To: Design. Subject: kick-off, six-axis handling arm on a floor track

Our dealers keep losing orders from machine shops that want one robot to tend a row of machines. We need a heavy six-axis arm, with a parallel gripper, that travels on its own floor track. We expect to build 120 sets a year, all to order.

**Performance**
- Payload of 210 kg at the flange, tool included. The gripper supplied must hold parts of 50 kg.
- Track stroke of 10 m at 2 m/s, with 1.5 m/s² under full load. A runaway at full speed must be stopped without wrecking the machine.
- Wrist centre reaches at least 2.4 m from the turning axis, all round the carriage.
- Axis speeds, base to flange: 120, 105, 110, 140, 140 and 220°/s.
- Track position repeats within ±0.1 mm.

**Site**
- Floor space: at most 13.5 m by 1.75 m. The arm's mounting face is no higher than 500 mm.
- Total mass under 6 t. No rigid piece is longer than 4.5 m, because dealers unload with a fork truck.
- Concrete floors, up to 10 mm out of level.
- Swarf, dust and oil mist, three shifts a day. Dealers' fitters do the service with ordinary tools.

**Interfaces**
- Tool flange to ISO 9409-1-125-6-M10.
- Separate control cabinet: three-phase 400 V, 24 V, and air at 6 bar.

**Cost**
Works cost below €95,000 a set, without the cabinet. Tooling must pay back at this volume.

We have machining, turning, sheet-metal, welding, painting and assembly shops. Outside firms do casting, forging, gear cutting, heat treatment, grinding, springs, extrusion, moulding and long-bed machining. Motion components can be bought from the catalogue.

# The design

**What 10 m and 210 kg add up to**

Carriage, arm and gripper, with a full 210 kg besides to be safe, come to about 400 + 1,200 + 30 + 210 = 1,840 kg. At 2 m/s that is 3.7 kJ to stop. The other hard case is the arm stretched level, with the payload 2.56 m ahead of the shoulder axis J2: 210 × 9.81 × 2.56 = 5.3 kN m before the arm's own weight.

**A bed that travels in thirds**

The bed's length follows from the stroke: 10,000 mm, two overruns of 20, a 240 striker under the carriage, and 560 at each end for a buffer and its lug. That makes 11,400. Two sections would be 5,700 long and break the 4.5 m limit, so there are three of 3,800.

Each section has two beams of hollow section and flat bar, joined by cross members. Cast beds would need large patterns for 120 sets. Welding distorts the steel, so each section is stress-relieved and straightened. Pads 12 thick are then milled by 5 and ground by 0.5 to seat rails and racks. Whole rails and racks bridge each splice, and dowels line the sections up.

The arm's foot is 800 wide across the track, but the gap between the rail covers is 710. One plate on the guide blocks would therefore put the foot into the covers. The carriage has two plates instead: one runs under the covers, and 50 mm spacer bars lift the other 11 mm above them. The arm's seat is then at 450.

**Driving and stopping the carriage**

A ball screw loses at this length. A 50 mm screw over 10 m whirls near 60 rpm, and 2 m/s on a 40 mm lead needs 3,000. A ground helical rack has no such limit. A 24-tooth pinion of module 5 moves 400 mm a turn, so a 10:1 gearbox runs the motor at 3,000 rpm. Thrust is 30 N m × 10 / 0.0637 m × 0.95 = 4.5 kN. The gearbox plate slides in slots to set the backlash.

Six size 45 blocks run on rails 810 apart. An emergency stop of J2 with the arm out sideways tips the carriage with about 23 kN m. That puts 28 kN on each rail, or about 9.5 kN a block on average.

Software limits act first, then two switches, then a hydraulic buffer with 150 mm of stroke. With the drive still pushing at 9.4 kN, the buffer absorbs 3.7 + 1.4 = 5.1 kJ, against its 5.6 kJ rating.

**Keeping the shoulder on a common motor**

One 5.5 kW motor type serves the track and J1 to J3. Through 235:1 it gives J2 30 × 235 × 0.85 = 6.0 kN m continuously. With estimated link masses, the stretched arm asks for 10.6 kN m at J2's forward limit. A larger motor would break the common type, and a counterweight would add mass to every J1 and track move. A spring balancer keeps the common motor and weighs only about 110 kg, by estimate.

Its three nested springs give 167 N/mm. At the forward limit they are compressed by 200 mm: 33 kN on a 168 mm lever, or 5.5 kN m. J2 then carries 5.1.

**Motors behind the elbow**

J3 gives 4.9 kN m continuously. The payload takes 210 × 9.81 × 1.59 = 3.3, and the wrist and forearm about 1.5 by estimate. Three 12 kg motors at the wrist would add 36 × 9.81 × 1.36 = 0.5 kN m, which J3 doesn't have. They stand behind the elbow instead, where they counterweight the forearm, and drive through three concentric shafts.

The price is a wrist full of gears, and coupling between axes that the controller must correct. Bushes steady the long shafts. The J6 shaft turns at 3,850 rpm, and its first whirl is estimated at 5,300.

J4 and J5 have 1,360 N m each. The payload at the flange, 215 mm from J5, needs 443.

**Cables past every joint**

A cable chain in a tray beside the bed feeds the carriage. It widens the machine but leaves the space between the beams for buffers and switches. J1's reducer is hollow, so cables pass up a 76 mm tube. A free loop in the base takes ±185° of turning. The harness to the elbow runs uncut to the motor plugs, so the junction box there holds no terminal but an earth lug.

**Forming the arm at 120 a year**

The links are hollow and carry large bolted reducers. Sand casting gives that shape with affordable patterns; dies would not pay back. The base is grey iron. Turret, upper arm, wrist body and fork are ductile iron, for shock loads. Elbow and forearm are aluminium A356, because their weight loads J2 and J3. Reducer seats are machined, so the raw castings carry stock there.

The spur gears and the track pinion are hobbed from 16MnCr5, case-hardened and ground. Reducers, mitre gears, rails, racks, motors and gripper are bought.

**Assembly on the dealer's floor**

Each section stands on eight M24 jack studs beside its beams, where a drill and a spanner reach the anchors from above. The studs allow 14 mm up and 29 mm down. Sections are levelled, dowelled, bolted and anchored. Rails, racks, carriage, covers and chain follow, then base and turret, upper arm and balancer, elbow, and last the wrist. The wrist body is built up on the bench and slides onto three splines; the fork and its gears follow. A bolt through the balancer's rear cap takes the spring load off the crank pin for service.

**Check against the brief**

- Payload 210 kg: missed for continuous holding in part of the range. With J2 about 40° forward and the forearm level, gravity asks for 8.6 kN m and the springs give only 2.3. The remaining 6.3 exceeds 6.0. The 15 kN m peak covers passing through, and the brake holds 48 × 235 = 11 kN m. J3 has almost no margin with the load at the flange, and misses too once the load's centre lies more than about 50 mm beyond it. The balancer springs need more preload, worth at least 0.3 kN m at 40° plus a reserve for the estimated link masses; their stress has to be worked out again. J3's margin at the flange is to be checked by weighing forearm and wrist; will the buyer accept less payload further out? Motor temperature over three shifts is to be tested.
- Gripped part 50 kg: met for dry parts, missed for oily ones. 2 × 2,250 N × 0.4 friction, with a safety factor of 3, holds 61 kg. At a friction of 0.1 the jaws hold only 4,500 × 0.1 / 9.81 = 46 kg, with no safety factor. Oily and heavier parts need fingers shaped to hold them whichever way the gripper is turned, to be tested with oily parts.
- Stroke 10 m and 2 m/s: met, at 3,000 of 4,200 rpm. Acceleration: met from standstill, with 4,470 / 1,840 = 2.4 m/s² before friction and rotor inertia, and twice the thrust at peak. Near 2 m/s it isn't shown: 1.5 m/s² there takes 1,840 × 1.5 × 2 / 0.95 = 5.8 kW, above the motor's 5.5, so its torque curve has to be checked for that short peak.
- Runaway: missed with the arm stretched sideways or straight up, to be tested in other poses. The buffer has only a tenth of its energy in hand, before the motor's rotor is counted. The arm's pose matters too: a stop at about 40 kN, less the drive's push, slows the carriage at (40 - 9.4) / 1.84 = 17 m/s². With the arm stretched sideways, the payload alone then loads J1 with 210 × 17 × 2.87 = 10 kN m, and the links take it past the 12 kN m peak. With the arm straight up and facing along the track, J2 gets 10.6 / 9.81 × 17 = 18 kN m, past its peak of 15. Buffers with a longer stroke and a higher rating are needed, sized with rotor and links counted; they lengthen the bed.
- Reach 2.4 m all round: met, with 2.66 m at J2's forward limit and 370° of turning.
- Axis speeds: met by motor speed; J2 runs closest to its limit, at 4,112 of 4,200 rpm. Under full load they are to be tested: lifting 6.3 kN m at 105°/s takes 6.3 × 1.83 / 0.85 = 13.6 kW from J2's 5.5 kW motor, and J3's 4.8 kN m at 110°/s takes 4.8 × 1.92 / 0.85 = 10.8 kW from the same type. If it can't give that briefly, J2 and J3 need a larger one, at the cost of the common type.
- Repeatability ±0.1 mm: to be tested.
- Floor space: met, 12.1 m by 1.55 m including the station switch and its lead; 1.4 m is left for the longer buffers. Seat height: met, 450 mm.
- Mass: to be tested; estimates run from 5.2 to 5.8 t. Each metre of bed adds about 0.3 t, also by estimate, so the longer buffers must take less than 0.7 m. Longest rigid piece: met, the switch conduit with its welded plate, 4.34 m; it must stay within 4.5 m when the bed grows.
- Floor 10 mm out of level: met, as the jack studs allow 14 mm up and 29 mm down.
- Swarf and dust: to be tested. The rails are covered from above but open toward the bed's middle. The rack lies 15 mm inside the cover's edge and is open from above. It is oiled, but chips can reach it, so a brush under the carriage on each side of the pinion sweeps the teeth before they mesh. The rack still needs regular cleaning. Oil mist and three shifts: not shown. The makers have to confirm the sealing of motors, plugs and switches, and the lives of reducers, rails and balancer springs have to be worked out before release.
- Ordinary tools: to be tested with a dealer's fitters.
- Flange: met, six M10 on a 125 mm circle. Supplies: met, with 400 V motors, 24 V brakes and valve, and a gripper rated at 6 bar.
- Cost: not costed. The set has to be priced against €95,000, and the patterns against 120 sets a year, before release. Sawn and welded bed, sand castings, two motor types for seven axes and bought reducers all serve it.

The model below doesn't have the new buffers, fingers and balancer springs yet. They, the buyer's answer on J3, the makers' word on sealing, the lives still to be worked out and the costing hold up its release; the motors of J2 and J3 wait for their test, and the track's for the check of its torque curve.

design.py (build123d, millimetres) builds the pieces and their assembly, and ends with product, the parts list, where each made piece names the folder of its shop programs. Part 1 of 7:

FILE: design.py
"""Six-axis 210 kg arm on a semi-enclosed floor track with a 10 m stroke."""

import math
from functools import cache
from typing import NamedTuple

from build123d import *


# ---------------------------------------------------------------- axes and pose
ARM_SEAT = 450  # top of the carriage above the floor
ARM_Y = 1080  # J1 from the near end of the bed
SHOULDER = (312, 670)  # J2 ahead of J1, and above the seat
UPPER_ARM = 1000  # J2 to J3
ELBOW_OFFSET = 225  # J3 to the forearm's axis
FOREARM = 1360  # J3 to the wrist centre
WRIST = 215  # wrist centre to the tool flange
STROKE, OVERRUN, TO_NEAR_STOP = 10000, 20, 510  # the buffers stand one overrun beyond each end of the stroke
POSE = {"J1": 4.5, "J2": -58.5, "J3": 77, "J4": -6.3, "J5": 101, "J6": -10}  # from upper arm upright, forearm level
# Each axis's own range. Where J2 and J3 together would bring the forearm to the base or the floor, the controller narrows J3's
LIMITS = {"J1": (-185, 185), "J2": (-60, 76), "J3": (-232, 80), "J4": (-360, 360), "J5": (-125, 125), "J6": (-360, 360)}

# Link frames: x ahead or along the link, y along the pitch axes.
CARRIAGE = Pos(0, ARM_Y, 0)
BASE = Pos(0, ARM_Y, ARM_SEAT) * Rot(0, 0, -90)
TURRET = BASE * Rot(0, 0, POSE["J1"])
UPPER = TURRET * Pos(SHOULDER[0], 0, SHOULDER[1]) * Rot(0, POSE["J2"] - 90, 0)
ELBOW = UPPER * Pos(UPPER_ARM, 0, 0) * Rot(0, POSE["J3"] + 90, 0)
FORE = ELBOW * Pos(0, 0, ELBOW_OFFSET)
HEAD = FORE * Pos(FOREARM, 0, 0) * Rot(POSE["J4"], 0, 0)
FORK = HEAD * Rot(0, POSE["J5"], 0)
TOOL = FORK * Pos(WRIST, 0, 0) * Rot(POSE["J6"], 0, 0) * Rot(0, 90, 0)  # z out of the flange

# ---------------------------------------------------------------- standards
PITCH = {4: 0.7, 5: 0.8, 6: 1, 8: 1.25, 10: 1.5, 12: 1.75, 16: 2, 18: 1, 20: 2.5, 24: 3, 32: 1.5, 50: 1.5}  # M18, M32 and M50 are the fine threads of sensors, sockets and conduits
CLEARANCE = {4: 4.5, 5: 5.5, 6: 6.6, 8: 9, 10: 11, 12: 13.5, 16: 17.5, 20: 22, 24: 26}
COUNTERBORE = {5: 10, 6: 11, 8: 15, 10: 18, 12: 20, 16: 26, 20: 40}
CAP_HEAD = {4: (7, 3), 5: (8.5, 4), 6: (10, 5), 8: (13, 6), 10: (16, 8), 12: (18, 10), 16: (24, 14)}  # ISO 4762: head, key
BUTTON_HEAD = {4: (7.6, 2.2, 2.5), 6: (10.5, 3.3, 4), 8: (14, 4.4, 5), 10: (17.5, 5.5, 6)}  # ISO 7380: head, height, key
HEXAGON = {6: (10, 4, 5.2), 8: (13, 5.3, 6.8), 10: (16, 6.4, 8.4), 12: (18, 7.5, 10.8), 16: (24, 10, 14.8), 18: (24, 0, 4), 20: (30, 12.5, 18), 24: (36, 15, 21.5), 32: (36, 0, 5), 50: (60, 0, 6)}  # flats, head, nut
KEYS = {12: (4, 1.5), 15: (5, 2), 24: (8, 3), 29: (8, 2.5), 30: (8, 2.5), 35: (10, 3), 49: (8, 2.5), 55: (16, 4)}  # DIN 6885, by shaft: width, height above it; the thin tubes all take the low key of the 30
KEY_HEIGHT, KEY_PLAY = 5, 0.3
BEARINGS = {6002: (15, 32, 9), 6007: (35, 62, 14), 6816: (80, 100, 10), 6820: (100, 125, 13), 6908: (40, 62, 12), 6912: (60, 85, 13)}
PRESS, BEARING_FIT, BUSH_FIT, RUBBER_FIT = 0.03, 0.01, 0.05, 0.3  # interference, on the diameter
SLIP, RUN = 0.04, 0.08  # play, on the diameter
CORD, GROOVE_W, GROOVE_DEPTH = 3, 4, 2.3  # face O-rings: squeezed 23%, groove 77% full
LEAD = -0.6  # lead-in chamfer, as a corner of an outline
BROKEN_EDGE, HEAVY_EDGE = -0.3, -1  # edge breaks: on machined and laser-cut pieces; on large castings and plasma-cut plates
DRAFT = 1.5
CABLE_STEP = 60

X, Y, Z = Vector(1, 0, 0), Vector(0, 1, 0), Vector(0, 0, 1)
UP = (Align.CENTER, Align.CENTER, Align.MIN)
CUT = Mode.SUBTRACT


# ---------------------------------------------------------------- sketch and feature helpers
def plan(z):
    """Sketch plane at height z; its coordinates are x, y."""
    return Plane.XY.offset(z)


def side(y):
    """Sketch plane at y; its coordinates are x, z, and it looks toward -y."""
    return Plane.XZ.offset(-y)


def cross(x):
    """Sketch plane at x; its coordinates are y, z."""
    return Plane.YZ.offset(x)


def along(origin, z_dir, x_dir=None):
    return Plane(origin, x_dir=x_dir, z_dir=z_dir).location


def outline(corners, plane=Plane.XY):
    """A closed sketch through corners (u, v); a third number rounds that corner, or chamfers it if negative."""
    points, runs = [Vector(c[0], c[1]) for c in corners], []
    for k, corner in enumerate(corners):
        p, size = points[k], corner[2] if len(corner) > 2 else 0
        a, b = (points[k - 1] - p).normalized(), (points[(k + 1) % len(points)] - p).normalized()
        half = math.radians(a.get_angle(b)) / 2
        if size > 0:
            leg = size / math.tan(half)
            runs.append([p + a * leg, p + (a + b).normalized() * (size / math.sin(half) - size), p + b * leg])
        else:
            runs.append([p - a * size, p - b * size] if size else [p])
    edges = []
    for run, following in zip(runs, runs[1:] + runs[:1]):
        if len(run) > 1:
            edges.append(Edge.make_three_point_arc(*run) if len(run) == 3 else Edge.make_line(*run))
        if (following[0] - run[-1]).length > 1e-6:
            edges.append(Edge.make_line(run[-1], following[0]))
    face = Face(Wire(edges))
    return plane * (face if face.normal_at().Z > 0 else -face)


def oblong(u0, u1, v0, v1, corner=0):
    return [(u0, v0, corner), (u1, v0, corner), (u1, v1, corner), (u0, v1, corner)]


def mirrored(half):
    """Corners of an outline that is symmetric about u = 0."""
    return [*half, *((-c[0], *c[1:]) for c in reversed(half))]


def polar(radius, angle, centre=(0, 0)):
    return (centre[0] + radius * math.cos(math.radians(angle)), centre[1] + radius * math.sin(math.radians(angle)))


def ring(circle, count, start=0, centre=(0, 0)):
    return [polar(circle / 2, start + 360 * k / count, centre) for k in range(count)]


def grid(us, vs):
    return [(u, v) for u in us for v in vs]


def both(size, middle=0):
    return (middle - size, middle + size)


def spin(profile, axis=Z, centre=(0, 0, 0), mode=Mode.ADD):
    """Revolves corners (radius, height along the axis) about an axis through centre."""
    radial = Z if axis == X else X
    return revolve(outline(profile, Plane(centre, x_dir=radial, z_dir=radial.cross(axis))), Axis(centre, axis), mode=mode)


def disc(diameter, start, end, axis=Z, centre=(0, 0, 0), mode=Mode.ADD):
    return spin(oblong(0, diameter / 2, start, end), axis, centre, mode)


def block(xs, ys, zs, corner=0, mode=Mode.ADD):
    return extrude(outline(oblong(*xs, *ys, corner), plan(zs[0])), zs[1] - zs[0], mode=mode)


def hexagon(flats, start, end):
    return extrude(outline(ring(flats / math.cos(math.pi / 6), 6), plan(start)), end - start)


def seat(diameter, mouth, floor, axis=Z, centre=(0, 0, 0)):
    """Cuts a bore with a lead-in chamfer at its mouth."""
    r, inward = diameter / 2, math.copysign(LEAD, floor - mouth)
    spin([(0, mouth), (r - LEAD, mouth), (r, mouth + inward), (r, floor), (0, floor)], axis, centre, CUT)


def ring_groove(bore, face, inward):
    """Cuts the groove of an O-ring into a face at height z."""
    spin(oblong(*both(GROOVE_W / 2, (bore + CORD) / 2), face, face + inward * GROOVE_DEPTH), mode=CUT)


def in_groove(face, inward):
    return Pos(0, 0, face + inward * (GROOVE_DEPTH - CORD / 2))


def blend(casting, radius):
    """Fillets the edges along which the last feature met the rest."""
    fillet(casting.edges(Select.NEW), radius)


def softened(corners, plane, length, size):
    """A prism with rounded edges at both ends, or chamfered ones if the size is negative."""
    with BuildPart(mode=Mode.PRIVATE) as prism:
        extrude(outline(corners, plane), length)
        (fillet if size > 0 else chamfer)(prism.edges().filter_by(plane), abs(size))
    return prism.part


def keyway(shaft, start, end):
    width, proud = KEYS[shaft]
    block((0, shaft / 2 + proud + KEY_PLAY), both(width / 2), (start, end), mode=CUT)


class Holes(NamedTuple):
    """Like holes: their mouths, the way into the metal, and a thread, a counterbore or a reamed size."""

    mouths: list
    way: Vector
    d: float
    depth: float
    blind: bool = False
    thread: bool = False
    reamed: bool = False
    bore: float = 0
    sunk: float = 0
    edge: float = 0

    def seats(self, frame=Pos(), lift=0):
        """Where the screws' heads bear."""
        return [frame * along(p + self.way * (self.sunk - lift), -self.way) for p in self.mouths]

    def drilled(self):
        """Diameter and depth of the drill's hole."""
        return (self.d - PITCH[self.d], self.depth + 2.5 * PITCH[self.d] * self.blind) if self.thread else (self.d, self.depth)

    def threads(self):
        return [{"male": False, "d": self.d, "pitch": PITCH[self.d], "from": list(p), "to": list(p + self.way * self.depth)} for p in self.mouths]


def plain(way, level, spots, d, depth, **more):
    """Holes that enter the plane at level; spots are its sketch coordinates."""
    mouths = [Vector(level, u, v) if way.X else Vector(u, level, v) if way.Y else Vector(u, v, level) for u, v in spots]
    return Holes(mouths, way, d, depth, **more)


def tapped(way, level, spots, size, depth, blind=True):
    return plain(way, level, spots, size, depth, thread=True, blind=blind)


def clear(way, level, spots, size, depth, sunk=0):
    return plain(way, level, spots, CLEARANCE[size], depth, bore=COUNTERBORE[size] if sunk else 0, sunk=sunk)


def countersunk(holes):
    """The same holes with their mouths broken, as they stay open to the hand."""
    return holes._replace(edge=-BROKEN_EDGE)


def carried(holes, frame):
    """The same holes, seen from the frame that carries theirs."""
    return holes._replace(mouths=[point(frame, p) for p in holes.mouths], way=heading(frame, holes.way))


def under(holes, depth, frame=Pos(), blind=True):
    """The tapped holes that lie behind clearance holes."""
    size = next(m for m, d in CLEARANCE.items() if d == holes.d)
    return carried(Holes([p + holes.way * holes.depth for p in holes.mouths], holes.way, size, depth, blind, True), frame)


def point(frame, p=(0, 0, 0)):
    return Vector(*(round(v, 9) for v in (frame * Pos(*p)).position))


def heading(frame, way):
    return Vector(*(round(v, 9) for v in (frame * Pos(*way)).position - frame.position))


def curve(first_way, points, last_way):
    return Edge.make_spline([Vector(p) for p in points], [first_way, last_way], scale=False)


def frames(path, across=X):
    """Frames close together along a cable's path: z points back along it, and x is carried on without twist."""
    count, found = math.ceil(path.length / CABLE_STEP), []
    for k in range(count + 1):
        way = path % (k / count)
        across = (across - way * across.dot(way)).normalized()
        found.append(along(path @ (k / count), -way, across))
    return found


def drill(*patterns):
    """Cuts hole patterns from the piece that is being built."""
    tools = []
    for holes in patterns:
        r, (core, deep) = holes.d / 2, holes.drilled()
        mouth = [(holes.bore / 2, 0), (holes.bore / 2, -holes.sunk), (r, -holes.sunk)] if holes.sunk else [(r, 0)]
        if holes.edge:
            mouth[:1] = [(mouth[0][0] + holes.edge, 0), (mouth[0][0], -holes.edge)]
        run_out = [(core / 2, -holes.depth), (core / 2, -deep)] if deep > holes.depth else []
        tip = deep + 0.3 * core * holes.blind
        tool = Solid.revolve(outline([(0, 0), *mouth, (r, -holes.depth), *run_out, (0, -tip)], Plane.XZ), 360, Axis.Z)
        tools += [along(p, -holes.way) * tool for p in holes.mouths]
    if tools:
        add(tools, mode=CUT)


class Fold(NamedTuple):
    """Bent sheet: the middle line of its section on a sketch plane, and how far it runs from that plane."""

    path: list
    thickness: float
    plane: Plane
    length: float

    @property
    def radius(self):
        return 1.5 * self.thickness

    def section(self):
        points, t = [Vector(*p) for p in self.path], self.thickness
        ways = [(b - a).normalized() for a, b in zip(points, points[1:])]
        flanks = {1: [], -1: []}
        for p, before, after in zip(points, ways[:1] + ways, ways + ways[-1:]):
            normal, turn = Z.cross(before + after) / (1 + before.dot(after)), before.cross(after).Z
            for hand, corners in flanks.items():
                q = p + normal * (hand * t / 2)
                corners.append((q.X, q.Y, 0 if abs(turn) < 1e-9 else self.radius + t * (turn * hand < 0)))
        return outline(flanks[1] + flanks[-1][::-1], self.plane)


def deburr(sheet, thickness):
    """Breaks both edges of every cut in the sheet that is being built."""
    corners = sheet.edges().filter_by(lambda edge: math.isclose(edge.length, thickness))
    cuts = sheet.faces().filter_by(lambda face: any(edge in corners for edge in face.edges()))
    chamfer([edge for edge in cuts.edges() if edge not in corners], -BROKEN_EDGE)


def make_folded(fold, *holes, deburred=False):
    with BuildPart() as sheet:
        extrude(fold.section(), fold.length)
        if deburred:
            deburr(sheet, fold.thickness)
        drill(*holes)
    return sheet.part


def make_turned(profile, *holes):
    with BuildPart() as piece:
        spin(profile)
        drill(*holes)
    return piece.part


class Gear(NamedTuple):
    module: float
    teeth: float
    helix: float = 0

    @property
    def pitch_r(self):
        return self.module * self.teeth / 2 / math.cos(math.radians(self.helix))

    @property
    def tip_r(self):
        return self.pitch_r + self.module

    @property
    def backlash(self):
        return 0.04 * self.module

    def flank(self):
        """Radius and half angle of a 20 degree involute tooth, from root to tip."""
        pressure = math.atan(math.tan(math.radians(20)) / math.cos(math.radians(self.helix)))
        base, root = self.pitch_r * math.cos(pressure), self.pitch_r - 1.25 * self.module
        at_base = math.pi / 2 / self.teeth - self.backlash / 2 / self.pitch_r + math.tan(pressure) - pressure
        at_root = math.pi / 2 / self.teeth + (1.25 * self.module * math.tan(pressure) - self.backlash / 2) / self.pitch_r

        def half_angle(r):
            if r > base:
                return at_base - math.tan(a := math.acos(base / r)) + a
            return at_root + root / self.pitch_r * math.tan(a := math.acos(root / r)) - a  # the hob's corner

        return [(root, at_root), *((r, half_angle(r)) for r in (self.pitch_r + k * self.module for k in (-1, -0.5, 0, 1)))]


def toothed(flank, teeth, plane):
    """The sketch of a gear with a tooth on +x."""
    sides = [[Vector(*polar(r, 360 * k / teeth + hand * math.degrees(a))) for r, a in flank][::-hand] for k in range(teeth) for hand in (-1, 1)]
    edges = []
    for k, (run, following) in enumerate(zip(sides, sides[1:] + sides[:1])):
        edges += [Edge.make_line(*(run[-2:] if k % 2 else run[:2])), Edge.make_spline(run[:4] if k % 2 else run[-4:]), Edge.make_line(run[-1], following[0])]
    return plane * Face(Wire(edges))


HOB_RUN_OUT, NECK_RADIUS, SPLINE_SHANK, SPLINE_PLAY = 14, 1.5, 70, 0.08


class Spline(NamedTuple):
    """The end of a long shaft, friction-welded to it. Its involute teeth centre by their flanks in the socket that slides over them."""

    gear: Gear
    start: float
    end: float
    shank: float
    bore: float

    @property
    def weld(self):
        return self.start - SPLINE_SHANK

    @property
    def neck(self):
        """Diameter and ends of the hob's run-out."""
        return (round(2 * self.gear.pitch_r - 2.8 * self.gear.module, 1), self.start - HOB_RUN_OUT, self.start)

    @property
    def socket(self):
        return [(r + SPLINE_PLAY, angle) for r, angle in self.gear.flank()]

    @property
    def blank(self):
        r, tip, shoulder = self.shank / 2, self.gear.tip_r, self.neck[1]
        return [(self.bore / 2, self.weld), (r, self.weld), (r, shoulder), (tip, shoulder), (tip, self.end, LEAD), (self.bore / 2, self.end)]


def make_spline_end(spline):
    gear, (neck, near, far) = spline.gear, spline.neck
    with BuildPart() as piece:
        spin(spline.blank)
        spin(oblong(neck / 2, spline.shank, near, far, NECK_RADIUS), mode=CUT)
        with BuildSketch(plan(far - HOB_RUN_OUT / 2)):
            Circle(spline.shank)
            add(toothed(gear.flank(), gear.teeth, Plane.XY), mode=CUT)
        extrude(amount=spline.end - near, mode=CUT)
    return piece.part


def spline_socket(spline, start, end):
    extrude(toothed(spline.socket, spline.gear.teeth, plan(start)), end - start, dir=Z, mode=CUT)


# ---------------------------------------------------------------- standard parts
@cache
def make_cap_screw(size, length):
    head, key = CAP_HEAD[size]
    with BuildPart() as screw:
        spin([(0, -length), (size / 2, -length, LEAD), (size / 2, 0), (head / 2, 0), (head / 2, size, -size / 10), (0, size)])
        extrude(outline(ring(key / math.cos(math.pi / 6), 6), plan(size)), -0.55 * size, mode=CUT)
    return screw.part


@cache
def make_button_screw(size, length):
    head, height, key = BUTTON_HEAD[size]
    with BuildPart() as screw:
        spin([(0, -length), (size / 2, -length, LEAD), (size / 2, 0), (head / 2, 0), (head / 2, 0.3 * height), (0.65 * key, height), (0, height)])
        extrude(outline(ring(key / math.cos(math.pi / 6), 6), plan(height)), -0.6 * height, mode=CUT)
    return screw.part


@cache
def make_hex_bolt(size, length):
    flats, height, _ = HEXAGON[size]
    with BuildPart() as bolt:
        with BuildSketch():
            RegularPolygon(flats / 2, 6, major_radius=False)
        extrude(amount=height)
        spin([(0, -length), (size / 2, -length, LEAD), (size / 2, 0), (0, 0)])
    return bolt.part


@cache
def make_nut(size):
    flats, _, height = HEXAGON[size]
    with BuildPart() as nut:
        with BuildSketch():
            RegularPolygon(flats / 2, 6, major_radius=False)
            Circle(size / 2, mode=CUT)
        extrude(amount=height)
    return nut.part


def make_set_screw(size, length):
    with BuildPart() as screw:
        spin([(0, -length), (size / 2, -length, LEAD), (size / 2, 0), (0, 0)])
        extrude(outline(ring(size / 2 / math.cos(math.pi / 6), 6)), -0.39 * length, mode=CUT)
    return screw.part


def make_dowel(diameter, length, diamond=0, play=SLIP):
    """Ground to m6. The diamond end is relieved along x, toward the other pin of the pair, where it takes up 2.5 times its play."""
    r = (diameter + BEARING_FIT) / 2
    with BuildPart() as pin:
        spin([(0, 0), (r, 0, -diameter / 10), (r, length, -diameter / 10), (0, length)])
        if diamond:
            spin(oblong((diameter - play) / 2, diameter, length - diamond, length), mode=CUT)
            for hand in (-r, r):
                extrude(outline([(0.2 * hand, -r), (1.1 * hand, -r), (1.1 * hand, r), (0.2 * hand, r), (0.7 * hand, 0)], plan(length)), -diamond, mode=CUT)
    return pin.part


def make_sleeve(bore, outside, length):
    """Bushes, washers, needle bearings, and the room of a coil spring."""
    return make_turned(oblong(bore / 2, outside / 2, 0, length))


def make_bush(bore, seat_d, length):
    return make_sleeve(bore, seat_d + BUSH_FIT, length)


def make_o_ring(bore):
    with BuildPart() as seal:
        Torus((bore + CORD) / 2, CORD / 2)
    return seal.part


def make_sealing_cap(seat_d):
    r = (seat_d + RUBBER_FIT) / 2
    return make_turned([(0, -2), (r - 2, -2), (r - 2, -7.5), (r, -7.5, LEAD), (r, -0.5), (0, -0.5)])


def make_grommet(holes, ways=None):
    """Its flange lies on the mouth of the hole. With ways (place, diameter) it is closed but for these, which grip their cables."""
    r, wall = holes.d / 2, holes.depth
    bore = r - 1.5 if ways is None else 0
    profile = [(bore, -wall - 3), (r - 0.5, -wall - 3), (r + 0.8, -wall), (r, -wall), (r, 0), (r + 2.5, 0), (r + 2.5, 3, 1.5), (bore, 3)]
    return make_turned(profile, *(plain(-Z, 3, [(x, 0)], d, wall + 6) for x, d in ways or ()))


def make_lip_seal(bore, outside, width):
    r, big = bore / 2 - RUBBER_FIT, (outside + RUBBER_FIT) / 2
    return make_turned([(r + 1, 0), (big, 0), (big, width), (big - 2, width), (big - 2, 2), (r + 3, 2), (r + 2, width - 1), (r, width - 1), (r, width - 3)])


def make_bearing_ring(number, inner):
    bore, outside, width = BEARINGS[number]
    gap, step = 0 if inner else 0.03, (outside - bore) / 6
    r, low, high = bore / 2 + step + gap, width / 4 - gap, 3 * width / 4 + gap
    edge = bore / 2 if inner else (outside + BEARING_FIT) / 2
    return make_turned([(edge, 0, -0.3), (r, 0), (r, low), (r + step, low), (r + step, high), (r, high), (r, width), (edge, width, -0.3)])


def make_key(width, length):
    with BuildPart() as key:
        with BuildSketch():
            SlotOverall(length, width)
        extrude(amount=min(width, KEY_HEIGHT))
    return key.part


def make_e_clip(groove, outside, thickness):
    """Open toward +x."""
    with BuildPart() as clip:
        spin(oblong(groove / 2, outside / 2, 0, thickness))
        block((0, outside), both(0.425 * groove), (0, thickness), mode=CUT)
    return clip.part


EYE_BOLT = {"size": 20, "shank": 27, "collar": 40, "eye": 56, "wire": 16, "height": 38}  # DIN 580 M20


def make_eye_bolt():
    e = EYE_BOLT
    with BuildPart() as eye:
        spin([(0, -e["shank"]), (e["size"] / 2, -e["shank"], LEAD), (e["size"] / 2, 0), (e["collar"] / 2, 0), (e["collar"] / 2, 5), (12, 13), (0, 13)])
        with Locations((0, 0, e["height"])):
            Torus(e["eye"] / 2, e["wire"] / 2, rotation=(90, 0, 0))
    return eye.part


FOOT_PAD_T = 12


def make_levelling_foot(size, pad, height, *holes):
    with BuildPart() as foot:
        spin([(0, 0), (pad / 2, 0), (pad / 2, 6, 2), (size, FOOT_PAD_T), (size / 2, FOOT_PAD_T), (size / 2, height, LEAD), (0, height)])
        hexagon(size + 4, FOOT_PAD_T, FOOT_PAD_T + 14)
        drill(*holes)
    return foot.part


class Stop(NamedTuple):
    """A hard stop, 1 to 2.5 degrees beyond an axis's range: a pad on the side of a block, and the wedge-shaped lug that meets it square."""

    half: float  # the block's half width
    pad: tuple  # diameter, height
    radius: float
    y: float
    apart: float  # angle between the middles of block and lug when they meet
    span: tuple  # the lug's inner and outer radius

    @property
    def lug(self):
        a = math.radians(self.apart)
        face = [(r, r * math.tan(a) - (self.half + self.pad[1]) / math.cos(a), 4) for r in self.span]
        return [*face, *((r, -w, corner) for r, w, corner in reversed(face))]

    def tap(self, hand, frame):
        """The pad's hole in a block that stands out along the frame's z."""
        return carried(tapped(X * hand, -hand * self.half, [(self.y, self.radius)], 8, 16), frame)


def make_stop_pad(stop):
    d, height = stop.pad
    return make_turned([(0, -12), (4, -12, LEAD), (4, 0), (d / 2, 0), (d / 2 - 1, height, 2), (0, height)])


def make_grease_nipple():
    with BuildPart() as nipple:
        with BuildSketch():
            RegularPolygon(7, 6, major_radius=False)
        extrude(amount=7)
        spin([(0, -8), (4, -8, LEAD), (4, 7), (2.5, 11), (3.3, 14), (2, 17), (0, 17)])
    return nipple.part


FITTING_MOUTH, LUG_MOUTH, EARTH_LUG_T = (15, 0, 10), (24, 0, 3.5), 1.5


def make_oil_fitting():
    """Push-in elbow, M6; the hose leaves along +x."""
    with BuildPart() as fitting:
        with BuildSketch():
            RegularPolygon(5, 6, major_radius=False)
        extrude(amount=4)
        spin([(0, -6), (3, -6, LEAD), (3, 0), (4.8, 0), (4.8, 16, 2), (0, 16)])
        disc(8, 0, FITTING_MOUTH[0], X, (0, 0, FITTING_MOUTH[2]))
        disc(3, -6, FITTING_MOUTH[2], mode=CUT)
        disc(4, -2, FITTING_MOUTH[0], X, (0, 0, FITTING_MOUTH[2]), CUT)
    return fitting.part


def make_earth_lug():
    with BuildPart() as lug:
        block((-6, 18), both(6), (0, EARTH_LUG_T), 5)
        block((11, LUG_MOUTH[0]), both(3.5), (0, 2 * LUG_MOUTH[2]))
        disc(6.4, 0, EARTH_LUG_T, mode=CUT)
    return lug.part


# ---------------------------------------------------------------- servo motors: flange face at z = 0, shaft up, plugs toward +x
class Motor(NamedTuple):
    square: float
    flange: float
    length: float
    spigot: float
    circle: float
    screw: int
    shaft: int
    reach: float
    rotor: float
    cap: float
    o_ring: int
    seal: tuple = ()  # the maker's oil seal in the pilot, where the shaft stands in oil

    @property
    def holes(self):
        return clear(Z, -self.flange, ring(self.circle, 4, 45), self.screw, self.flange)

    @property
    def key_end(self):
        return min(self.reach - 4, 58)

    @property
    def shaft_hole(self):
        return tapped(-Z, self.reach, [(0, 0)], 8, 22)

    @property
    def power_plug(self):
        return (self.square / 2 + 30, 0, 30 - self.length)

    @property
    def signal_plug(self):
        return (0.42 * self.square, 0, -self.length - 0.6 * self.cap)


MAIN_MOTOR = Motor(174, 18, 212, 114.3, 200, 12, 35, 79, 100, 54, 120)  # track and J1 to J3
WRIST_MOTOR = Motor(130, 14, 175, 110, 145, 8, 24, 50, 74, 42, 115, (24, 40, 7))  # J4 to J6, with the standard flange of servo frame size 130
SPIGOT_HEIGHT, END_SHIELD, BRAKE_LENGTH, BALL_SET = 5, 24, 36, (-18, -6)


def make_stator(m):
    with BuildPart() as stator:
        block(both(m.square / 2), both(m.square / 2), (-m.flange, 0), m.square / 14)
        with BuildSketch():
            RegularPolygon(m.square / 2 - 1, 8, major_radius=False, rotation=22.5)
        extrude(amount=-m.length)
        spin([(0, 0), ((m.spigot - SLIP) / 2, 0), ((m.spigot - SLIP) / 2, SPIGOT_HEIGHT, LEAD), (0, SPIGOT_HEIGHT)])
        x, _, z = m.power_plug
        block((x - 34, x - 20), both(22), both(22, z))
        disc(32, x - 20, x, X, (0, 0, z))
        disc(m.rotor + 2, END_SHIELD - m.length, -END_SHIELD, mode=CUT)
        disc(m.shaft + RUN, -m.length, SPIGOT_HEIGHT, mode=CUT)
        disc(2 * m.shaft + RUN, BALL_SET[0] - SLIP, BALL_SET[1] + SLIP, mode=CUT)
        ring_groove(m.o_ring, 0, -1)
        if m.seal:
            seat(m.seal[1], SPIGOT_HEIGHT, SPIGOT_HEIGHT - m.seal[2])
        drill(m.holes)
    return stator.part


def make_rotor(m):
    width, proud = KEYS[m.shaft]
    with BuildPart() as rotor:
        spin([(0, -m.length - 15), (m.shaft / 2, -m.length - 15), (m.shaft / 2, m.reach, LEAD), (0, m.reach)])
        disc(m.rotor, END_SHIELD + BRAKE_LENGTH - m.length + 0.1, -END_SHIELD - 0.1)
        block((0, m.shaft / 2 + proud), both(width / 2), (14, m.key_end))
        drill(m.shaft_hole)
    return rotor.part


def make_ball_set(m):
    return make_turned(oblong((m.shaft + RUN) / 2, m.shaft, *BALL_SET, -3))


def make_brake(m):
    return make_turned(oblong(m.shaft / 2 + 0.3, m.rotor / 2 + 1, END_SHIELD - m.length, END_SHIELD + BRAKE_LENGTH - m.length))


def make_encoder(m):
    r, end = 0.29 * m.square, -m.length - m.cap
    x, _, z = m.signal_plug
    with BuildPart() as encoder:
        with BuildSketch(plan(-m.length)):
            RegularPolygon(m.square / 2 - 1, 8, major_radius=False, rotation=22.5)
        extrude(amount=-14, taper=15)
        spin([(0, -m.length), (r + 6, -m.length), (r, end, 9), (0, end)])
        block((0, x), both(17), both(13, z), 4)
        rib = [(r - 5, -m.length), (m.square / 2 - 10, -m.length), (m.square / 2 - 10, -m.length - 16), (r - 5, z)]
        extrude([outline(rib, Plane.XZ.rotated((0, 0, a))) for a in range(45, 360, 90)], 2.5, both=True)
        disc(m.shaft + 1, -m.length - 16, -m.length, mode=CUT)
    return encoder.part


# ---------------------------------------------------------------- cycloidal reducers: the case's mounting face at z = 0
class Reducer(NamedTuple):
    flange: tuple  # diameter, height
    body: tuple  # diameter, depth below the mounting face
    carrier: tuple  # diameter, input face, output face
    input_d: float
    case_bolts: tuple  # circle, count, size
    out_bolts: tuple  # circle, angles within each of three groups, size
    through: bool = False  # the output bolts pass through the carrier
    case_ring: int = 0  # bores of the O-rings in the mounting face, the output face and the cover's face
    out_ring: int = 0
    cover_ring: int = 0
    dowel: tuple = ()  # in the output face: x, diameter, length

    @property
    def case_holes(self):
        circle, count, size = self.case_bolts
        return clear(-Z, self.flange[1], ring(circle, count, 180 / count), size, self.flange[1], size + 1)

    @property
    def out_spots(self):
        circle, angles, _ = self.out_bolts
        return [polar(circle / 2, group + a) for group in (60, 180, 300) for a in angles]

    @property
    def out_holes(self):
        (_, back, face), size = self.carrier, self.out_bolts[2]
        outward = Z * math.copysign(1, face - back)
        if self.through:
            return clear(outward, back, self.out_spots, size, abs(face - back), size + 1)
        return tapped(-outward, face, self.out_spots, size, 2 * size)

    @property
    def dowel_hole(self):
        (_, back, face), (x, d, length) = self.carrier, self.dowel
        return plain(Z * math.copysign(1, back - face), face, [(x, 0)], d, length / 2 + 0.5, blind=True, reamed=True)

    def dowel_at(self, frame, inward):
        """The pin's head points into the carrier (1) or out of it (-1)."""
        way = self.dowel_hole.way * inward
        return frame * along(self.dowel_hole.mouths[0] - way * self.dowel[2] / 2, way, X)


FOUR_BOLTS = (-30, -10, 10, 30)
J1_REDUCER = Reducer((460, 82), (400, 8), (380, -3, 90), 130, (430, 16, 12), (340, FOUR_BOLTS, 16), True, out_ring=307)
J2_REDUCER = Reducer((395, 36), (340, 85), (300, -82, 44), 56, (368, 16, 12), (244, (-33, -11, 11, 33), 16), case_ring=343)
J3_REDUCER = Reducer((325, 32), (276, 50), (246, -48, 40), 56, (301, 16, 10), (200, (-36, -12, 12, 36), 16), case_ring=279)
J4_REDUCER = Reducer((244, 34), (200, 42), (176, -40, 40), 64, (222, 12, 8), (152, (-50, -30, -10, 10, 30, 50), 10), case_ring=203, out_ring=100)
# J5's nine M12 hold 4500 N m by friction (55 kN each, 0.15), against 3400 at its peak; a diamond pin keeps the mastering
J5_REDUCER = Reducer((246, 30), (200, 25), (164, 36, -29), 36, (222, 12, 8), (122, (-20, 0, 20), 12), True, out_ring=139, cover_ring=198, dowel=(61, 12, 24))
J6_REDUCER = Reducer((190, 32), (150, 10), (130, -8, 39), 22, (171, 12, 8), (100, (-45, -15, 15, 45), 8), case_ring=153, dowel=(-50, 6, 16))
RATIO = {"track": 10, "J1": 70, "J2": 235, "J3": 200, "J4": 45, "J5": 45, "J6": 105}
RACE = (4, 6, 18)  # the main bearing pair, drawn as one rib: height, from, to
CRANK_RECESS, INPUT_SCREW_SEAT, INPUT_BEARING = 13, 88, 6


def make_reducer_case(r, *holes):
    (outside, height), (body, depth), bore = r.flange, r.body, r.carrier[0] / 2 + 0.03
    rib, low, high = RACE
    with BuildPart() as case:
        spin([(bore, -depth), ((body - SLIP) / 2, -depth, -1), ((body - SLIP) / 2, 0), (outside / 2, 0), (outside / 2, height, -1), (bore, height)])
        disc(2 * (bore + rib), low - 0.05, high + 0.05, mode=CUT)
        if r.case_ring:
            ring_groove(r.case_ring, 0, 1)
        if r.cover_ring:
            ring_groove(r.cover_ring, height, -1)
        drill(*holes)
    return case.part


def make_reducer_carrier(r, spigot=0, input_bearing=None):
    """Output carrier, with the three spur gears of its cranks in their recess."""
    (diameter, back, face), (rib, low, high) = r.carrier, RACE
    gears_at, other = (face, back) if r is J1_REDUCER else (back, face)
    inward = math.copysign(1, other - gears_at)
    gear = ((r.out_ring if r is J1_REDUCER else diameter) - r.input_d) / 2 - 8
    with BuildPart() as carrier:
        spin([(0, back), ((diameter - SLIP) / 2, back), ((diameter - SLIP) / 2, face, LEAD), (0, face)])
        disc(diameter + 2 * rib - SLIP, low, high)
        if spigot:
            spin(oblong(spigot / 2 - 12, (spigot - SLIP) / 2, face, face + 4 * inward))
        for spot in ring(r.input_d + 1 + gear, 3):
            disc(gear + 4, gears_at, gears_at + inward * CRANK_RECESS, Z, spot, CUT)
            steps = [(0, 0.5), (gear / 6, 0.5), (gear / 6, 2), (gear / 2, 2), (gear / 2, 11), (gear / 6, 11), (gear / 6, CRANK_RECESS), (0, CRANK_RECESS)]
            spin([(radius, gears_at + inward * h) for radius, h in steps], Z, spot)
        disc(r.input_d + RUN, -100, 100, mode=CUT)
        if input_bearing:
            disc(r.input_d + INPUT_BEARING + RUN, input_bearing - INPUT_BEARING - RUN, input_bearing + RUN, mode=CUT)
        if r.out_ring:
            ring_groove(r.out_ring, face, math.copysign(1, back - face))
        drill(r.out_holes)
        if r.dowel:
            drill(r.dowel_hole)
    return carrier.part


def make_input_gear(profile, shaft, floor):
    """A reducer's input gear with a keyed socket for the shaft that drives it."""
    with BuildPart() as gear:
        spin(profile)
        seat(shaft, profile[0][1], floor)
        keyway(shaft, profile[0][1], floor)
    return gear.part


def make_motor_input(end):
    """Input gear of J2 or J3, drawn onto the motor's shaft by a screw through its middle."""
    return make_input_gear([(4.5, 9), (28, 9, LEAD), (28, end, -2), (7.5, end), (7.5, INPUT_SCREW_SEAT), (4.5, INPUT_SCREW_SEAT)], MAIN_MOTOR.shaft, MAIN_MOTOR.reach)


def make_input_stub(r, tip, shoulder, end, shaft):
    """A reducer's input gear with a keyed stub for a bevel gear."""
    width, proud = KEYS[shaft]
    with BuildPart() as gear:
        spin([(0, tip), (shaft / 2, tip, LEAD), (shaft / 2, shoulder), (r.input_d / 2, shoulder), (r.input_d / 2, end), (0, end)])
        disc(r.input_d + INPUT_BEARING, end - INPUT_BEARING, end)
        block((0, shaft / 2 + proud), both(width / 2), (tip + 2, shoulder - 1))
    return gear.part


# ---------------------------------------------------------------- bed: three welded sections
# Beam pieces have x outward from the beam's middle, y from the section's middle, z from the floor.
SECTION, SECTIONS = 3800, 3
BED_LENGTH, HALF_SECTION = SECTION * SECTIONS, SECTION / 2
BEAM_X, BEAM_HALF = 387, 90
GRIND = 0.5  # taken off each ground face
TOP_PLATE_T, SPACER, BLOCK_PLATE_T, GUIDE_HEIGHT = 34, (60, 50), 29, 60
BLOCK_PLATE_TOP = ARM_SEAT - TOP_PLATE_T - SPACER[1]
BLOCK_TOP = BLOCK_PLATE_TOP - BLOCK_PLATE_T
RAIL_SEAT = BLOCK_TOP - GUIDE_HEIGHT
SEAT_BAR, SOLE_T, SPLICE_T = 35, 20, 18
# Each section is stress-relieved and straightened after welding; then its seats are milled and ground, its splice faces milled and its holes drilled.
SEAT_PAD_X, SEAT_PAD_T = (-80, 70), 12  # two machining pads are welded on each seat plate, end to end
SEAT_STOCK = 5  # milled off the seats: the welded section strays by up to 3
SEAT_TOP = RAIL_SEAT + GRIND + SEAT_STOCK
BEAM_TUBE, CROSS_TUBE = (80, 120, 8), (60, 120, 6)  # width, height, wall
SEAT_BAR_TOP = SEAT_TOP - SEAT_PAD_T
TUBE_TOP = SEAT_BAR_TOP - SEAT_BAR
SOLE_TOP = TUBE_TOP - BEAM_TUBE[1]
SOLE_Z, TUBE_Z = SOLE_TOP - SOLE_T, (SOLE_TOP + TUBE_TOP) / 2
TUBE_HALF, SEAT_HALF, CROSS_HALF = HALF_SECTION - SPLICE_T, HALF_SECTION - 0.5, BEAM_X - BEAM_TUBE[0] / 2
CROSS_Y = (-1700, -850, 0, 850, 1700)
FOOT_Y = both(1810)  # round feet steady the ends of each section
BED_FOOT, TRAY_FOOT = (20, 100, 135), (16, 88, 176)  # thread, pad, height
TRAY_FOOT_HOLE = clear(-Z, FOOT_PAD_T, [(31, 0)], 8, FOOT_PAD_T)
MIDDLES = [Pos(0, HALF_SECTION + k * SECTION, 0) for k in range(SECTIONS)]
RIGHT_BEAMS = [m * Pos(BEAM_X, 0, 0) for m in MIDDLES]
LEFT_BEAMS = [m * Pos(-BEAM_X, 0, 0) * Rot(0, 0, 180) for m in MIDDLES]
BEAMS = [beam for pair in zip(LEFT_BEAMS, RIGHT_BEAMS) for beam in pair]

# Jack feet carry the bed and hold it down. They stand beside the beams, where drill and spanner reach anchors and nuts from above.
# On their track of 1040 the machine's weight rights it with 29 kN m, against the 23 kN m of a J2 emergency stop with the arm out sideways.
JACK_Y, JACK_X, JACK_STUD = (-1425, -475, 475, 1425), 133, (24, 130)
JACK_LUG, JACK_LUG_T = oblong(-40 - JACK_X, 37, -50, 50), 25
FLOOR_PLATE, FLOOR_PLATE_T = oblong(-55, 60, -110, 110, 10), 20
JACK_HOLE = clear(-Z, SOLE_Z, [(0, 0)], JACK_STUD[0], JACK_LUG_T)
JACK_TAP = tapped(-Z, FLOOR_PLATE_T, [(0, 0)], JACK_STUD[0], FLOOR_PLATE_T, False)
ANCHOR_HOLES = clear(-Z, FLOOR_PLATE_T, grid([20], both(80)), 16, FLOOR_PLATE_T)  # for bonded M16 anchors, which are set on site
JACKS_AT = [beam * Pos(JACK_X, y, 0) for beam in BEAMS for y in JACK_Y]
BED_FEET_AT = [beam * Pos(0, y, 0) for beam in BEAMS for y in FOOT_Y if beam is not BEAMS[0] or y < 0]  # the gusset's foot serves the near left corner

RAIL_X, RAIL_W, RAIL_H, RAIL_PITCH = 405, 45, 38, 105  # size 45 profile rail
RAIL_SCREW_Y = [(k + 0.5) * RAIL_PITCH for k in range(SECTION // RAIL_PITCH // 2)]  # from a splice, or from the bed's end
# The rails butt in the middle of each section, so that a whole length bridges each splice.
RAIL_HOLES = clear(-Z, RAIL_H, [(0, hand * y) for hand in (-1, 1) for y in RAIL_SCREW_Y], 12, RAIL_H, 17)
END_RAIL_HOLES = clear(-Z, RAIL_H, grid([0], RAIL_SCREW_Y), 12, RAIL_H, 17)
ENDS = [Pos(), Pos(0, BED_LENGTH, 0) * Rot(0, 0, 180)]
SPLICE_Y = [k * SECTION for k in range(1, SECTIONS)]
RAILS_AT = [Pos(x, y, RAIL_SEAT) for y in SPLICE_Y for x in both(RAIL_X)]
END_RAILS_AT = [end * Pos(x, 0, RAIL_SEAT) for end in ENDS for x in both(RAIL_X)]

HELIX = math.degrees(math.acos(0.3 * math.pi))  # 19.53 degrees: 400 mm a turn with 24 teeth of module 5
DRIVE_GEAR, FELT_GEAR = Gear(5, 24, HELIX), Gear(5, 16, HELIX)
RACK_X, RACK_LENGTH, RACK_FACE, RACK_BACK = 300, 950, 50, 40  # pitch line; depth behind it
RACK_PITCH = 2 * math.pi * DRIVE_GEAR.pitch_r / DRIVE_GEAR.teeth
END_RACK_LENGTH, RACK_BOLT_X, RACK_SCREW_Y, RACK_PIN_Y, RACK_PIN = 450, 24, (-375, -125, 125, 375), 250, (12, 80)
# A rack bridges each splice too. Each lies against its seat's shoulder, and a dowel takes its thrust
RACKS_AT = [Pos(RACK_X, k * RACK_LENGTH, RAIL_SEAT) for k in range(1, BED_LENGTH // RACK_LENGTH)]
END_RACKS_AT = [Pos(RACK_X, y, RAIL_SEAT) for y in (RACK_PIN_Y, BED_LENGTH - RACK_PIN_Y)]
RACK_HOLES, END_RACK_HOLES = (clear(-Z, RACK_FACE, grid([RACK_BOLT_X], ys), 12, RACK_FACE, 13) for ys in (RACK_SCREW_Y, RACK_SCREW_Y[1:3]))
RACK_PIN_HOLE, END_RACK_PIN_HOLE = (plain(-Z, RACK_FACE, [(RACK_BOLT_X, y)], RACK_PIN[0], RACK_FACE) for y in (RACK_PIN_Y, 0))
DATUM_X = (RACK_X + RACK_BACK - BEAM_X, RAIL_X - RAIL_W / 2 - BEAM_X)  # the shoulders left between the seats line up rack and rail
SEAT_W = 50
SEATS_X = [(DATUM_X[0] - SEAT_W, DATUM_X[0]), (DATUM_X[1], DATUM_X[1] + SEAT_W)]

COVER_TOP, COVER_LOW, COVER_INNER, SHEET_T = 405, 255, 355, 3
COVER_OUT = BEAM_X + BEAM_HALF + SHEET_T
STRIP = (8, 50)  # welded along the seat plate's edge, carries the cover
RAIL_COVER = Fold([(COVER_INNER - BEAM_X, COVER_TOP - SHEET_T / 2), (BEAM_HALF + SHEET_T / 2, COVER_TOP - SHEET_T / 2), (BEAM_HALF + SHEET_T / 2, COVER_LOW)], SHEET_T, side(HALF_SECTION - 1), SECTION - 2)
COVER_HOLES = clear(-X, BEAM_HALF + SHEET_T, grid((-1860, -930, 0, 930, 1860), [300]), 8, SHEET_T)
COVER_HOLE_D = 10  # ISO 273 coarse
STRIP_HOLES = under(COVER_HOLES, STRIP[0], blind=False)
SIGHT_HOLES = plain(-Z, COVER_TOP, grid([RAIL_X - BEAM_X], (-930, 0, 930)), 10, SHEET_T)  # over the rail, plugged

STOP_LENGTH, STOP_X = 60, (-45, 80)  # stop blocks bridge the rails at both ends, just beyond the buffers' stroke, and carry covers and end plates
STOP_Y = HALF_SECTION - STOP_LENGTH / 2
STOP_TOP = COVER_TOP - SHEET_T
COVER_TOP_SPOTS = grid([38], both(12))
COVER_TOP_HOLES = clear(-Z, COVER_TOP, [(x, y + end) for end in both(STOP_Y) for x, y in COVER_TOP_SPOTS], 6, SHEET_T)
STOP_BOLTS = clear(-Z, STOP_TOP, [(-27, 0), (58, 0)], 12, STOP_TOP - SEAT_TOP, 22)
STOP_FACE_SPOTS = [(-22, 372), (-22, 294), (62, 372)]
STOP_HOLES = [
    STOP_BOLTS,
    tapped(-Z, STOP_TOP, COVER_TOP_SPOTS, 6, 14),
    tapped(Y, -STOP_LENGTH / 2, STOP_FACE_SPOTS, 10, 16),
    tapped(-Y, STOP_LENGTH / 2, STOP_FACE_SPOTS, 10, 16),
]
STOP_NOTCH = (both(25, RAIL_X - BEAM_X), RAIL_SEAT + RAIL_H + 3)
STOPS_AT = [LEFT_BEAMS[0] * Pos(0, STOP_Y, 0), RIGHT_BEAMS[0] * Pos(0, -STOP_Y, 0), LEFT_BEAMS[-1] * Pos(0, -STOP_Y, 0), RIGHT_BEAMS[-1] * Pos(0, STOP_Y, 0)]

RACK_MIDDLES, RACK_ROW = [k * RACK_LENGTH for k in range(-2, 3)], [RACK_X + RACK_BOLT_X - BEAM_X]
SEAT_SCREW_SPOTS = [
    *((RAIL_X - BEAM_X, hand * (HALF_SECTION - y)) for hand in (-1, 1) for y in RAIL_SCREW_Y),
    *grid(RACK_ROW, [m + y for m in RACK_MIDDLES for y in RACK_SCREW_Y if abs(m + y) < HALF_SECTION]),
]
STOP_BOLT_SPOTS = grid([p.X for p in STOP_BOLTS.mouths], both(STOP_Y))
RACK_PIN_SPOTS = grid(RACK_ROW, [*(m + RACK_PIN_Y for m in RACK_MIDDLES[:-1]), HALF_SECTION - RACK_PIN_Y])
SEAT_LEFT = RAIL_SEAT - SEAT_BAR_TOP
SEAT_PLATE_HOLES = [
    tapped(-Z, SEAT_BAR_TOP, SEAT_SCREW_SPOTS + STOP_BOLT_SPOTS, 12, 26),
    plain(-Z, SEAT_BAR_TOP, RACK_PIN_SPOTS, RACK_PIN[0], RACK_PIN[1] - RACK_FACE - SEAT_LEFT, blind=True, reamed=True),
]
SEAT_PAD_HOLES = {
    hand: [
        countersunk(clear(-Z, RAIL_SEAT, [(x, y) for x, y in SEAT_SCREW_SPOTS if hand * y > 0], 12, SEAT_LEFT)),
        clear(-Z, SEAT_TOP, [(x, y) for x, y in STOP_BOLT_SPOTS if hand * y > 0], 12, SEAT_PAD_T),
        countersunk(plain(-Z, RAIL_SEAT, [(x, y) for x, y in RACK_PIN_SPOTS if hand * y > 0], RACK_PIN[0], SEAT_LEFT, reamed=True)),
    ] for hand in (-1, 1)
}
STAY_Y = [400 + 950 * k - HALF_SECTION for k in range(4)]
STAY_BOLT_Z = SOLE_Z + SOLE_T / 2
BED_EARTH = tapped(-X, BEAM_HALF, [(1620, STAY_BOLT_Z)], 6, 14)
SOLE_HOLES = [BED_EARTH, tapped(Z, SOLE_Z, grid([0], FOOT_Y), BED_FOOT[0], SOLE_T, False), tapped(-X, BEAM_HALF, [(-y, STAY_BOLT_Z) for y in STAY_Y], 8, 18)]
BEAM_TUBE_HOLES = plain(Z, SOLE_TOP, grid([0], FOOT_Y), 24, BEAM_TUBE[2])
SPLICE_LOW = 88
SPLICE_BOLTS = clear(Y, 0, grid(both(73), (140, 205)), 12, SPLICE_T)
SPLICE_FACE_SPOTS = [(-22, 210), (-22, 136)]
SPLICE_TAPS = tapped(Y, 0, SPLICE_FACE_SPOTS, 10, SPLICE_T, False)
SPLICE_PIN = (16, 32)  # a dowel in the rack's beam and a diamond pin in the other line the sections up
SPLICE_PIN_HOLE = plain(Y, 0, [(20, TUBE_Z)], SPLICE_PIN[0], SPLICE_T, reamed=True)
FLOOR_HALF, FLOOR_SCREW_X = 294, 275
FLOOR_HOLES = plain(-Z, TUBE_TOP + SHEET_T, grid(both(FLOOR_SCREW_X), CROSS_Y[::2]), 7.5, SHEET_T)
CAM_SCREW_X, CAM_SCREW_Y = (-122, -94), (CROSS_Y[1], CROSS_Y[-1])  # the near and the far trip cam

FLOOR_CAM_HOLES = plain(-Z, TUBE_TOP + SHEET_T, grid(CAM_SCREW_X, CAM_SCREW_Y), FLOOR_HOLES.d, SHEET_T)
CROSS_HOLES = tapped(-Z, TUBE_TOP, grid((*both(FLOOR_SCREW_X), *CAM_SCREW_X), [0]), 6, CROSS_TUBE[2], False)

BUFFER_SPOT, BUFFER_LENGTH, BUFFER_STROKE, BUFFER_LUG = (BEAM_HALF - BEAM_X + 35, RAIL_SEAT), 450, 150, (70, 110)  # lug: square, length; fillet welds of 10 above and 6 below run all along it
BUFFER_BUTTON = BUFFER_LENGTH - 20
BUFFER_BODY = BUFFER_BUTTON - BUFFER_STROKE
BUFFER_PROFILE = [(0, -30), (10, -30, LEAD), (10, 0), (32, 0, -1), (32, BUFFER_BODY, -2), (10, BUFFER_BODY), (10, BUFFER_BUTTON), (20, BUFFER_BUTTON), (20, BUFFER_LENGTH, -2), (0, BUFFER_LENGTH)]
BUFFER_TAP = tapped(-Z, 0, [(0, 0)], 20, 35)
BUFFERS_AT = [along((BUFFER_SPOT[0], y, BUFFER_SPOT[1]), way, X) for y, way in ((BUFFER_LUG[1], Y), (BED_LENGTH - BUFFER_LUG[1], -Y))]

END_T, END_NOTCH = 12, 452
END_OUTLINE = mirrored([(END_NOTCH, SPLICE_LOW, 2), (END_NOTCH, COVER_LOW, 3), (COVER_OUT, COVER_LOW, 2), (COVER_OUT, COVER_TOP, 4)])
END_SCREWS = clear(Y, -END_T, [(hand * (BEAM_X + x), z) for hand in (-1, 1) for x, z in STOP_FACE_SPOTS[:2] + SPLICE_FACE_SPOTS], 10, END_T)
END_BOLTS = clear(Y, -END_T, [(hand * (BEAM_X + x), z) for hand in (-1, 1) for x, z in STOP_FACE_SPOTS[2:]], 10, END_T)
END_HOLES = plain(Y, -END_T, grid(both(COVER_OUT - 12), [STOP_FACE_SPOTS[2][1]]), 6, END_T)
END_GUARD = Fold([(52, COVER_TOP + SHEET_T / 2), (0, COVER_TOP + SHEET_T / 2), (0, 500), (-30, 500)], SHEET_T, cross(-455), 910)
GUARD_HOLES = plain(-Z, COVER_TOP + SHEET_T, [(hand * (BEAM_X + x), STOP_LENGTH / 2 + y) for hand in (-1, 1) for x, y in COVER_TOP_SPOTS], 7.5, SHEET_T)


def make_seat_plate():
    with BuildPart() as plate:
        block(both(BEAM_HALF), both(SEAT_HALF), (TUBE_TOP, SEAT_BAR_TOP))
        drill(*SEAT_PLATE_HOLES)
    return plate.part


def make_seat_pad(hand):
    with BuildPart() as pad:
        block(SEAT_PAD_X, both(SEAT_HALF - HALF_SECTION / 2, hand * HALF_SECTION / 2), (SEAT_BAR_TOP, SEAT_TOP))
        for xs in SEATS_X:
            block(xs, both(HALF_SECTION), (RAIL_SEAT, SEAT_TOP), mode=CUT)
        shoulders = pad.edges().filter_by(Axis.Y).group_by(Axis.Z)[-1].sort_by(Axis.X)[1:-1]
        chamfer(shoulders, -BROKEN_EDGE)
        drill(*SEAT_PAD_HOLES[hand])
    return pad.part


def make_jack_lug():
    return make_flat(JACK_LUG, plan(SOLE_Z), -JACK_LUG_T, JACK_HOLE)


def make_floor_plate():
    return make_flat(FLOOR_PLATE, Plane.XY, FLOOR_PLATE_T, JACK_TAP, ANCHOR_HOLES)


def make_jack_stud():
    size, length = JACK_STUD
    return make_turned([(0, -length), (size / 2, -length, LEAD), (size / 2, 0), (0, 0)])


def make_buffer_lug():
    square, length = BUFFER_LUG
    return make_flat(oblong(*both(square / 2), *both(square / 2)), Plane.XY, 1 - length, BUFFER_TAP)


def make_box_tube(size, plane, half_length, holes):
    width, height, wall = size
    with BuildPart() as tube:
        with BuildSketch(plane):
            with Locations((0, TUBE_Z)):
                RectangleRounded(width, height, 2 * wall)
                RectangleRounded(width - 2 * wall, height - 2 * wall, wall, mode=CUT)
        extrude(amount=half_length, both=True)
        drill(holes)
    return tube.part


def make_sole_plate():
    with BuildPart() as plate:
        block(both(BEAM_HALF), both(TUBE_HALF), (SOLE_Z, SOLE_TOP))
        drill(*SOLE_HOLES)
    return plate.part


def make_splice_plate():
    with BuildPart() as plate:
        block(both(BEAM_HALF), (0, SPLICE_T), (SPLICE_LOW, TUBE_TOP))
        drill(SPLICE_BOLTS, SPLICE_TAPS, SPLICE_PIN_HOLE)
    return plate.part


def make_cover_strip():
    with BuildPart() as strip:
        block((BEAM_HALF - STRIP[0], BEAM_HALF), both(HALF_SECTION - 2), (SEAT_BAR_TOP, SEAT_BAR_TOP + STRIP[1]))
        drill(STRIP_HOLES)
    return strip.part


def make_floor_sheet():
    with BuildPart() as sheet:
        add(softened(oblong(*both(FLOOR_HALF), *both(HALF_SECTION - 1), 3), plan(TUBE_TOP), SHEET_T, BROKEN_EDGE))
        drill(FLOOR_HOLES, FLOOR_CAM_HOLES)
    return sheet.part


def make_end_plate():
    with BuildPart() as plate:
        add(softened(END_OUTLINE, side(0), END_T, BROKEN_EDGE))
        drill(END_SCREWS, END_BOLTS, END_HOLES)
    return plate.part


def make_stop_block():
    with BuildPart() as stop:
        block(STOP_X, both(STOP_LENGTH / 2), (SEAT_TOP, STOP_TOP))
        block(STOP_NOTCH[0], both(STOP_LENGTH / 2), (SEAT_TOP, STOP_NOTCH[1]), mode=CUT)
        drill(*STOP_HOLES)
    return stop.part


def rail_section(gap=0.0):
    w = RAIL_W / 2 + gap
    return mirrored([(w, 0), (w, 10 + gap), (w - 6, 16 + gap), (w - 6, 22 - gap), (w, 28 - gap), (w, RAIL_H + gap, -4)])


def make_guide_rail(length, holes):
    with BuildPart() as rail:
        extrude(outline(rail_section(), side(HALF_SECTION)), length)
        drill(holes)
    return rail.part


def make_rack(length, *holes):
    """Pitch line on x = 0, teeth toward -x; a gap is centred on y = 0 at half the face."""
    m, lean = DRIVE_GEAR.module, math.tan(math.radians(HELIX))
    slope = math.tan(math.radians(20)) / math.cos(math.radians(HELIX))
    half = RACK_PITCH / 4 + DRIVE_GEAR.backlash / 2
    root = 1.25 * m
    gap = [(x, hand * (half - x * slope)) for x, hand in ((-m - 1, -1), (root, -1), (root, 1), (-m - 1, 1))]
    count = round(length / RACK_PITCH) // 2 + 1
    with BuildPart() as rack:
        block((-m, RACK_BACK), both(length / 2 - 0.1), (0, RACK_FACE))
        gaps = [outline([(x, y + k * RACK_PITCH - lean * RACK_FACE / 2) for x, y in gap]) for k in range(-count, count + 1)]
        extrude(gaps, RACK_FACE * math.hypot(1, lean), dir=(0, lean, 1), mode=CUT)
        drill(*holes)
    return rack.part


# ---------------------------------------------------------------- chain tray and cable chain
TRAY_X, TRAY_Z, TRAY_START = (-790, -560), (100, 215), 100
TRAY_LENGTH, TRAY_TAIL = 4000, 11800  # the tray runs on past the bed, to 48 beyond the loop with the far buffer home; a pair of feet carries its tail
TRAYS_AT = [Pos(0, TRAY_START + k * TRAY_LENGTH, 0) for k in range(SECTIONS)]
TRAY_FOOT_X, LUG_T, LUG_TOP = -855, 5, 130
CHAIN_X, CHAIN_W, CHAIN_H, CHAIN_PITCH, CHAIN_SIDE = -678, 186, 72, 91, 16
CHAIN_FIXED, CHAIN_MOVING, CHAIN_LOOP, CHAIN_R = 255, 1490, 6985, 215  # 142 links: seven lead down to the carriage with the far buffer pushed home
CHAIN_LOW, CHAIN_SHELF = TRAY_Z[0] + SHEET_T, 278
CHAIN_ENDS = ((CHAIN_FIXED, CHAIN_LOW), (CHAIN_MOVING, CHAIN_SHELF))
CHAIN_SAG = [(6300, 530), (5500, 410), (4800, 310), (3700, 266), (2800, 284), (2100, 310)]  # upper run: y, z
CHAIN_BOLT_X, CHAIN_BOLT_Y, CHAIN_FOOT = both(55), 30, 6
TRAY = Fold([(TRAY_X[0] + SHEET_T / 2, TRAY_Z[1]), (TRAY_X[0] + SHEET_T / 2, TRAY_Z[0] + SHEET_T / 2), (TRAY_X[1] - SHEET_T / 2, TRAY_Z[0] + SHEET_T / 2), (TRAY_X[1] - SHEET_T / 2, TRAY_Z[1])], SHEET_T, side(TRAY_LENGTH - 1), TRAY_LENGTH - 2)
TRAY_HOLES = clear(-Z, CHAIN_LOW, [(CHAIN_X + x, CHAIN_FIXED + CHAIN_BOLT_Y - TRAY_START) for x in CHAIN_BOLT_X], 8, SHEET_T)
TRAY_EDGE, TRAY_EDGE_Z = oblong(-5, 5, -50, 50), TRAY_Z[1] - 50  # strips that stiffen the tray's mouth; their screws are for a guard over the supply cable
TRAY_EDGE_TAPS = tapped(-Z, LUG_T, grid([0], (-20, 10, 40)), 4, LUG_T, False)
TRAY_EDGES_AT = [along((x, TRAY_START + 1, TRAY_EDGE_Z), -Y, X) for x in (TRAY_X[0] + 5.5, TRAY_X[1] - 5.5)]
TRAY_LUG = Fold([(TRAY_X[0] + 110, TRAY_Z[0] - LUG_T / 2), (TRAY_X[0] - 8, TRAY_Z[0] - LUG_T / 2), (TRAY_X[0] - 8, LUG_TOP - LUG_T / 2), (TRAY_FOOT_X - 24, LUG_TOP - LUG_T / 2)], LUG_T, side(24), 48)
LUG_HOLE = clear(-Z, LUG_TOP, [(TRAY_FOOT_X, 0)], 16, LUG_T)
BED_EDGE = -BEAM_X - BEAM_HALF
TRAY_STAY = Fold([(TRAY_X[1] + LUG_T / 2, TRAY_Z[1] - 48), (TRAY_X[1] + LUG_T / 2, TRAY_Z[1] - 8), (BED_EDGE - LUG_T / 2, TRAY_Z[1] - 8), (BED_EDGE - LUG_T / 2, SOLE_Z - 4)], LUG_T, side(20), 40)
STAY_HOLE = clear(X, BED_EDGE - LUG_T, [(0, STAY_BOLT_Z)], 8, LUG_T)
GUSSET_FOOT = (-530, 175)
GUSSET = Fold([(125, 252), (125, TRAY_Z[0] + LUG_T / 2), (205, TRAY_Z[0] + LUG_T / 2)], LUG_T, cross(TRAY_X[1] + 2), BED_EDGE - TRAY_X[1] - 2)
GUSSET_HOLE = clear(-Z, TRAY_Z[0] + LUG_T, [GUSSET_FOOT], 16, LUG_T)
CHAIN_SLEEVE = (8.4, 12, CHAIN_FOOT)  # takes the screw's preload off the plastic foot
CHAIN_HOLES = [plain(-Z, z + CHAIN_FOOT, grid(CHAIN_BOLT_X, [y + CHAIN_BOLT_Y]), CHAIN_SLEEVE[1] + 0.2, CHAIN_FOOT) for y, z in CHAIN_ENDS]
CHAIN_WASHER, CHAIN_WASHER_T = oblong(-70, 70, -10, 10, 3), 4
CHAIN_WASHER_HOLES = clear(-Z, CHAIN_WASHER_T, grid(CHAIN_BOLT_X, [0]), 8, CHAIN_WASHER_T)
CHAIN_WASHERS_AT = [Pos(CHAIN_X, y + CHAIN_BOLT_Y, z + CHAIN_FOOT) for y, z in CHAIN_ENDS]
LINK_HOLE_D = 26
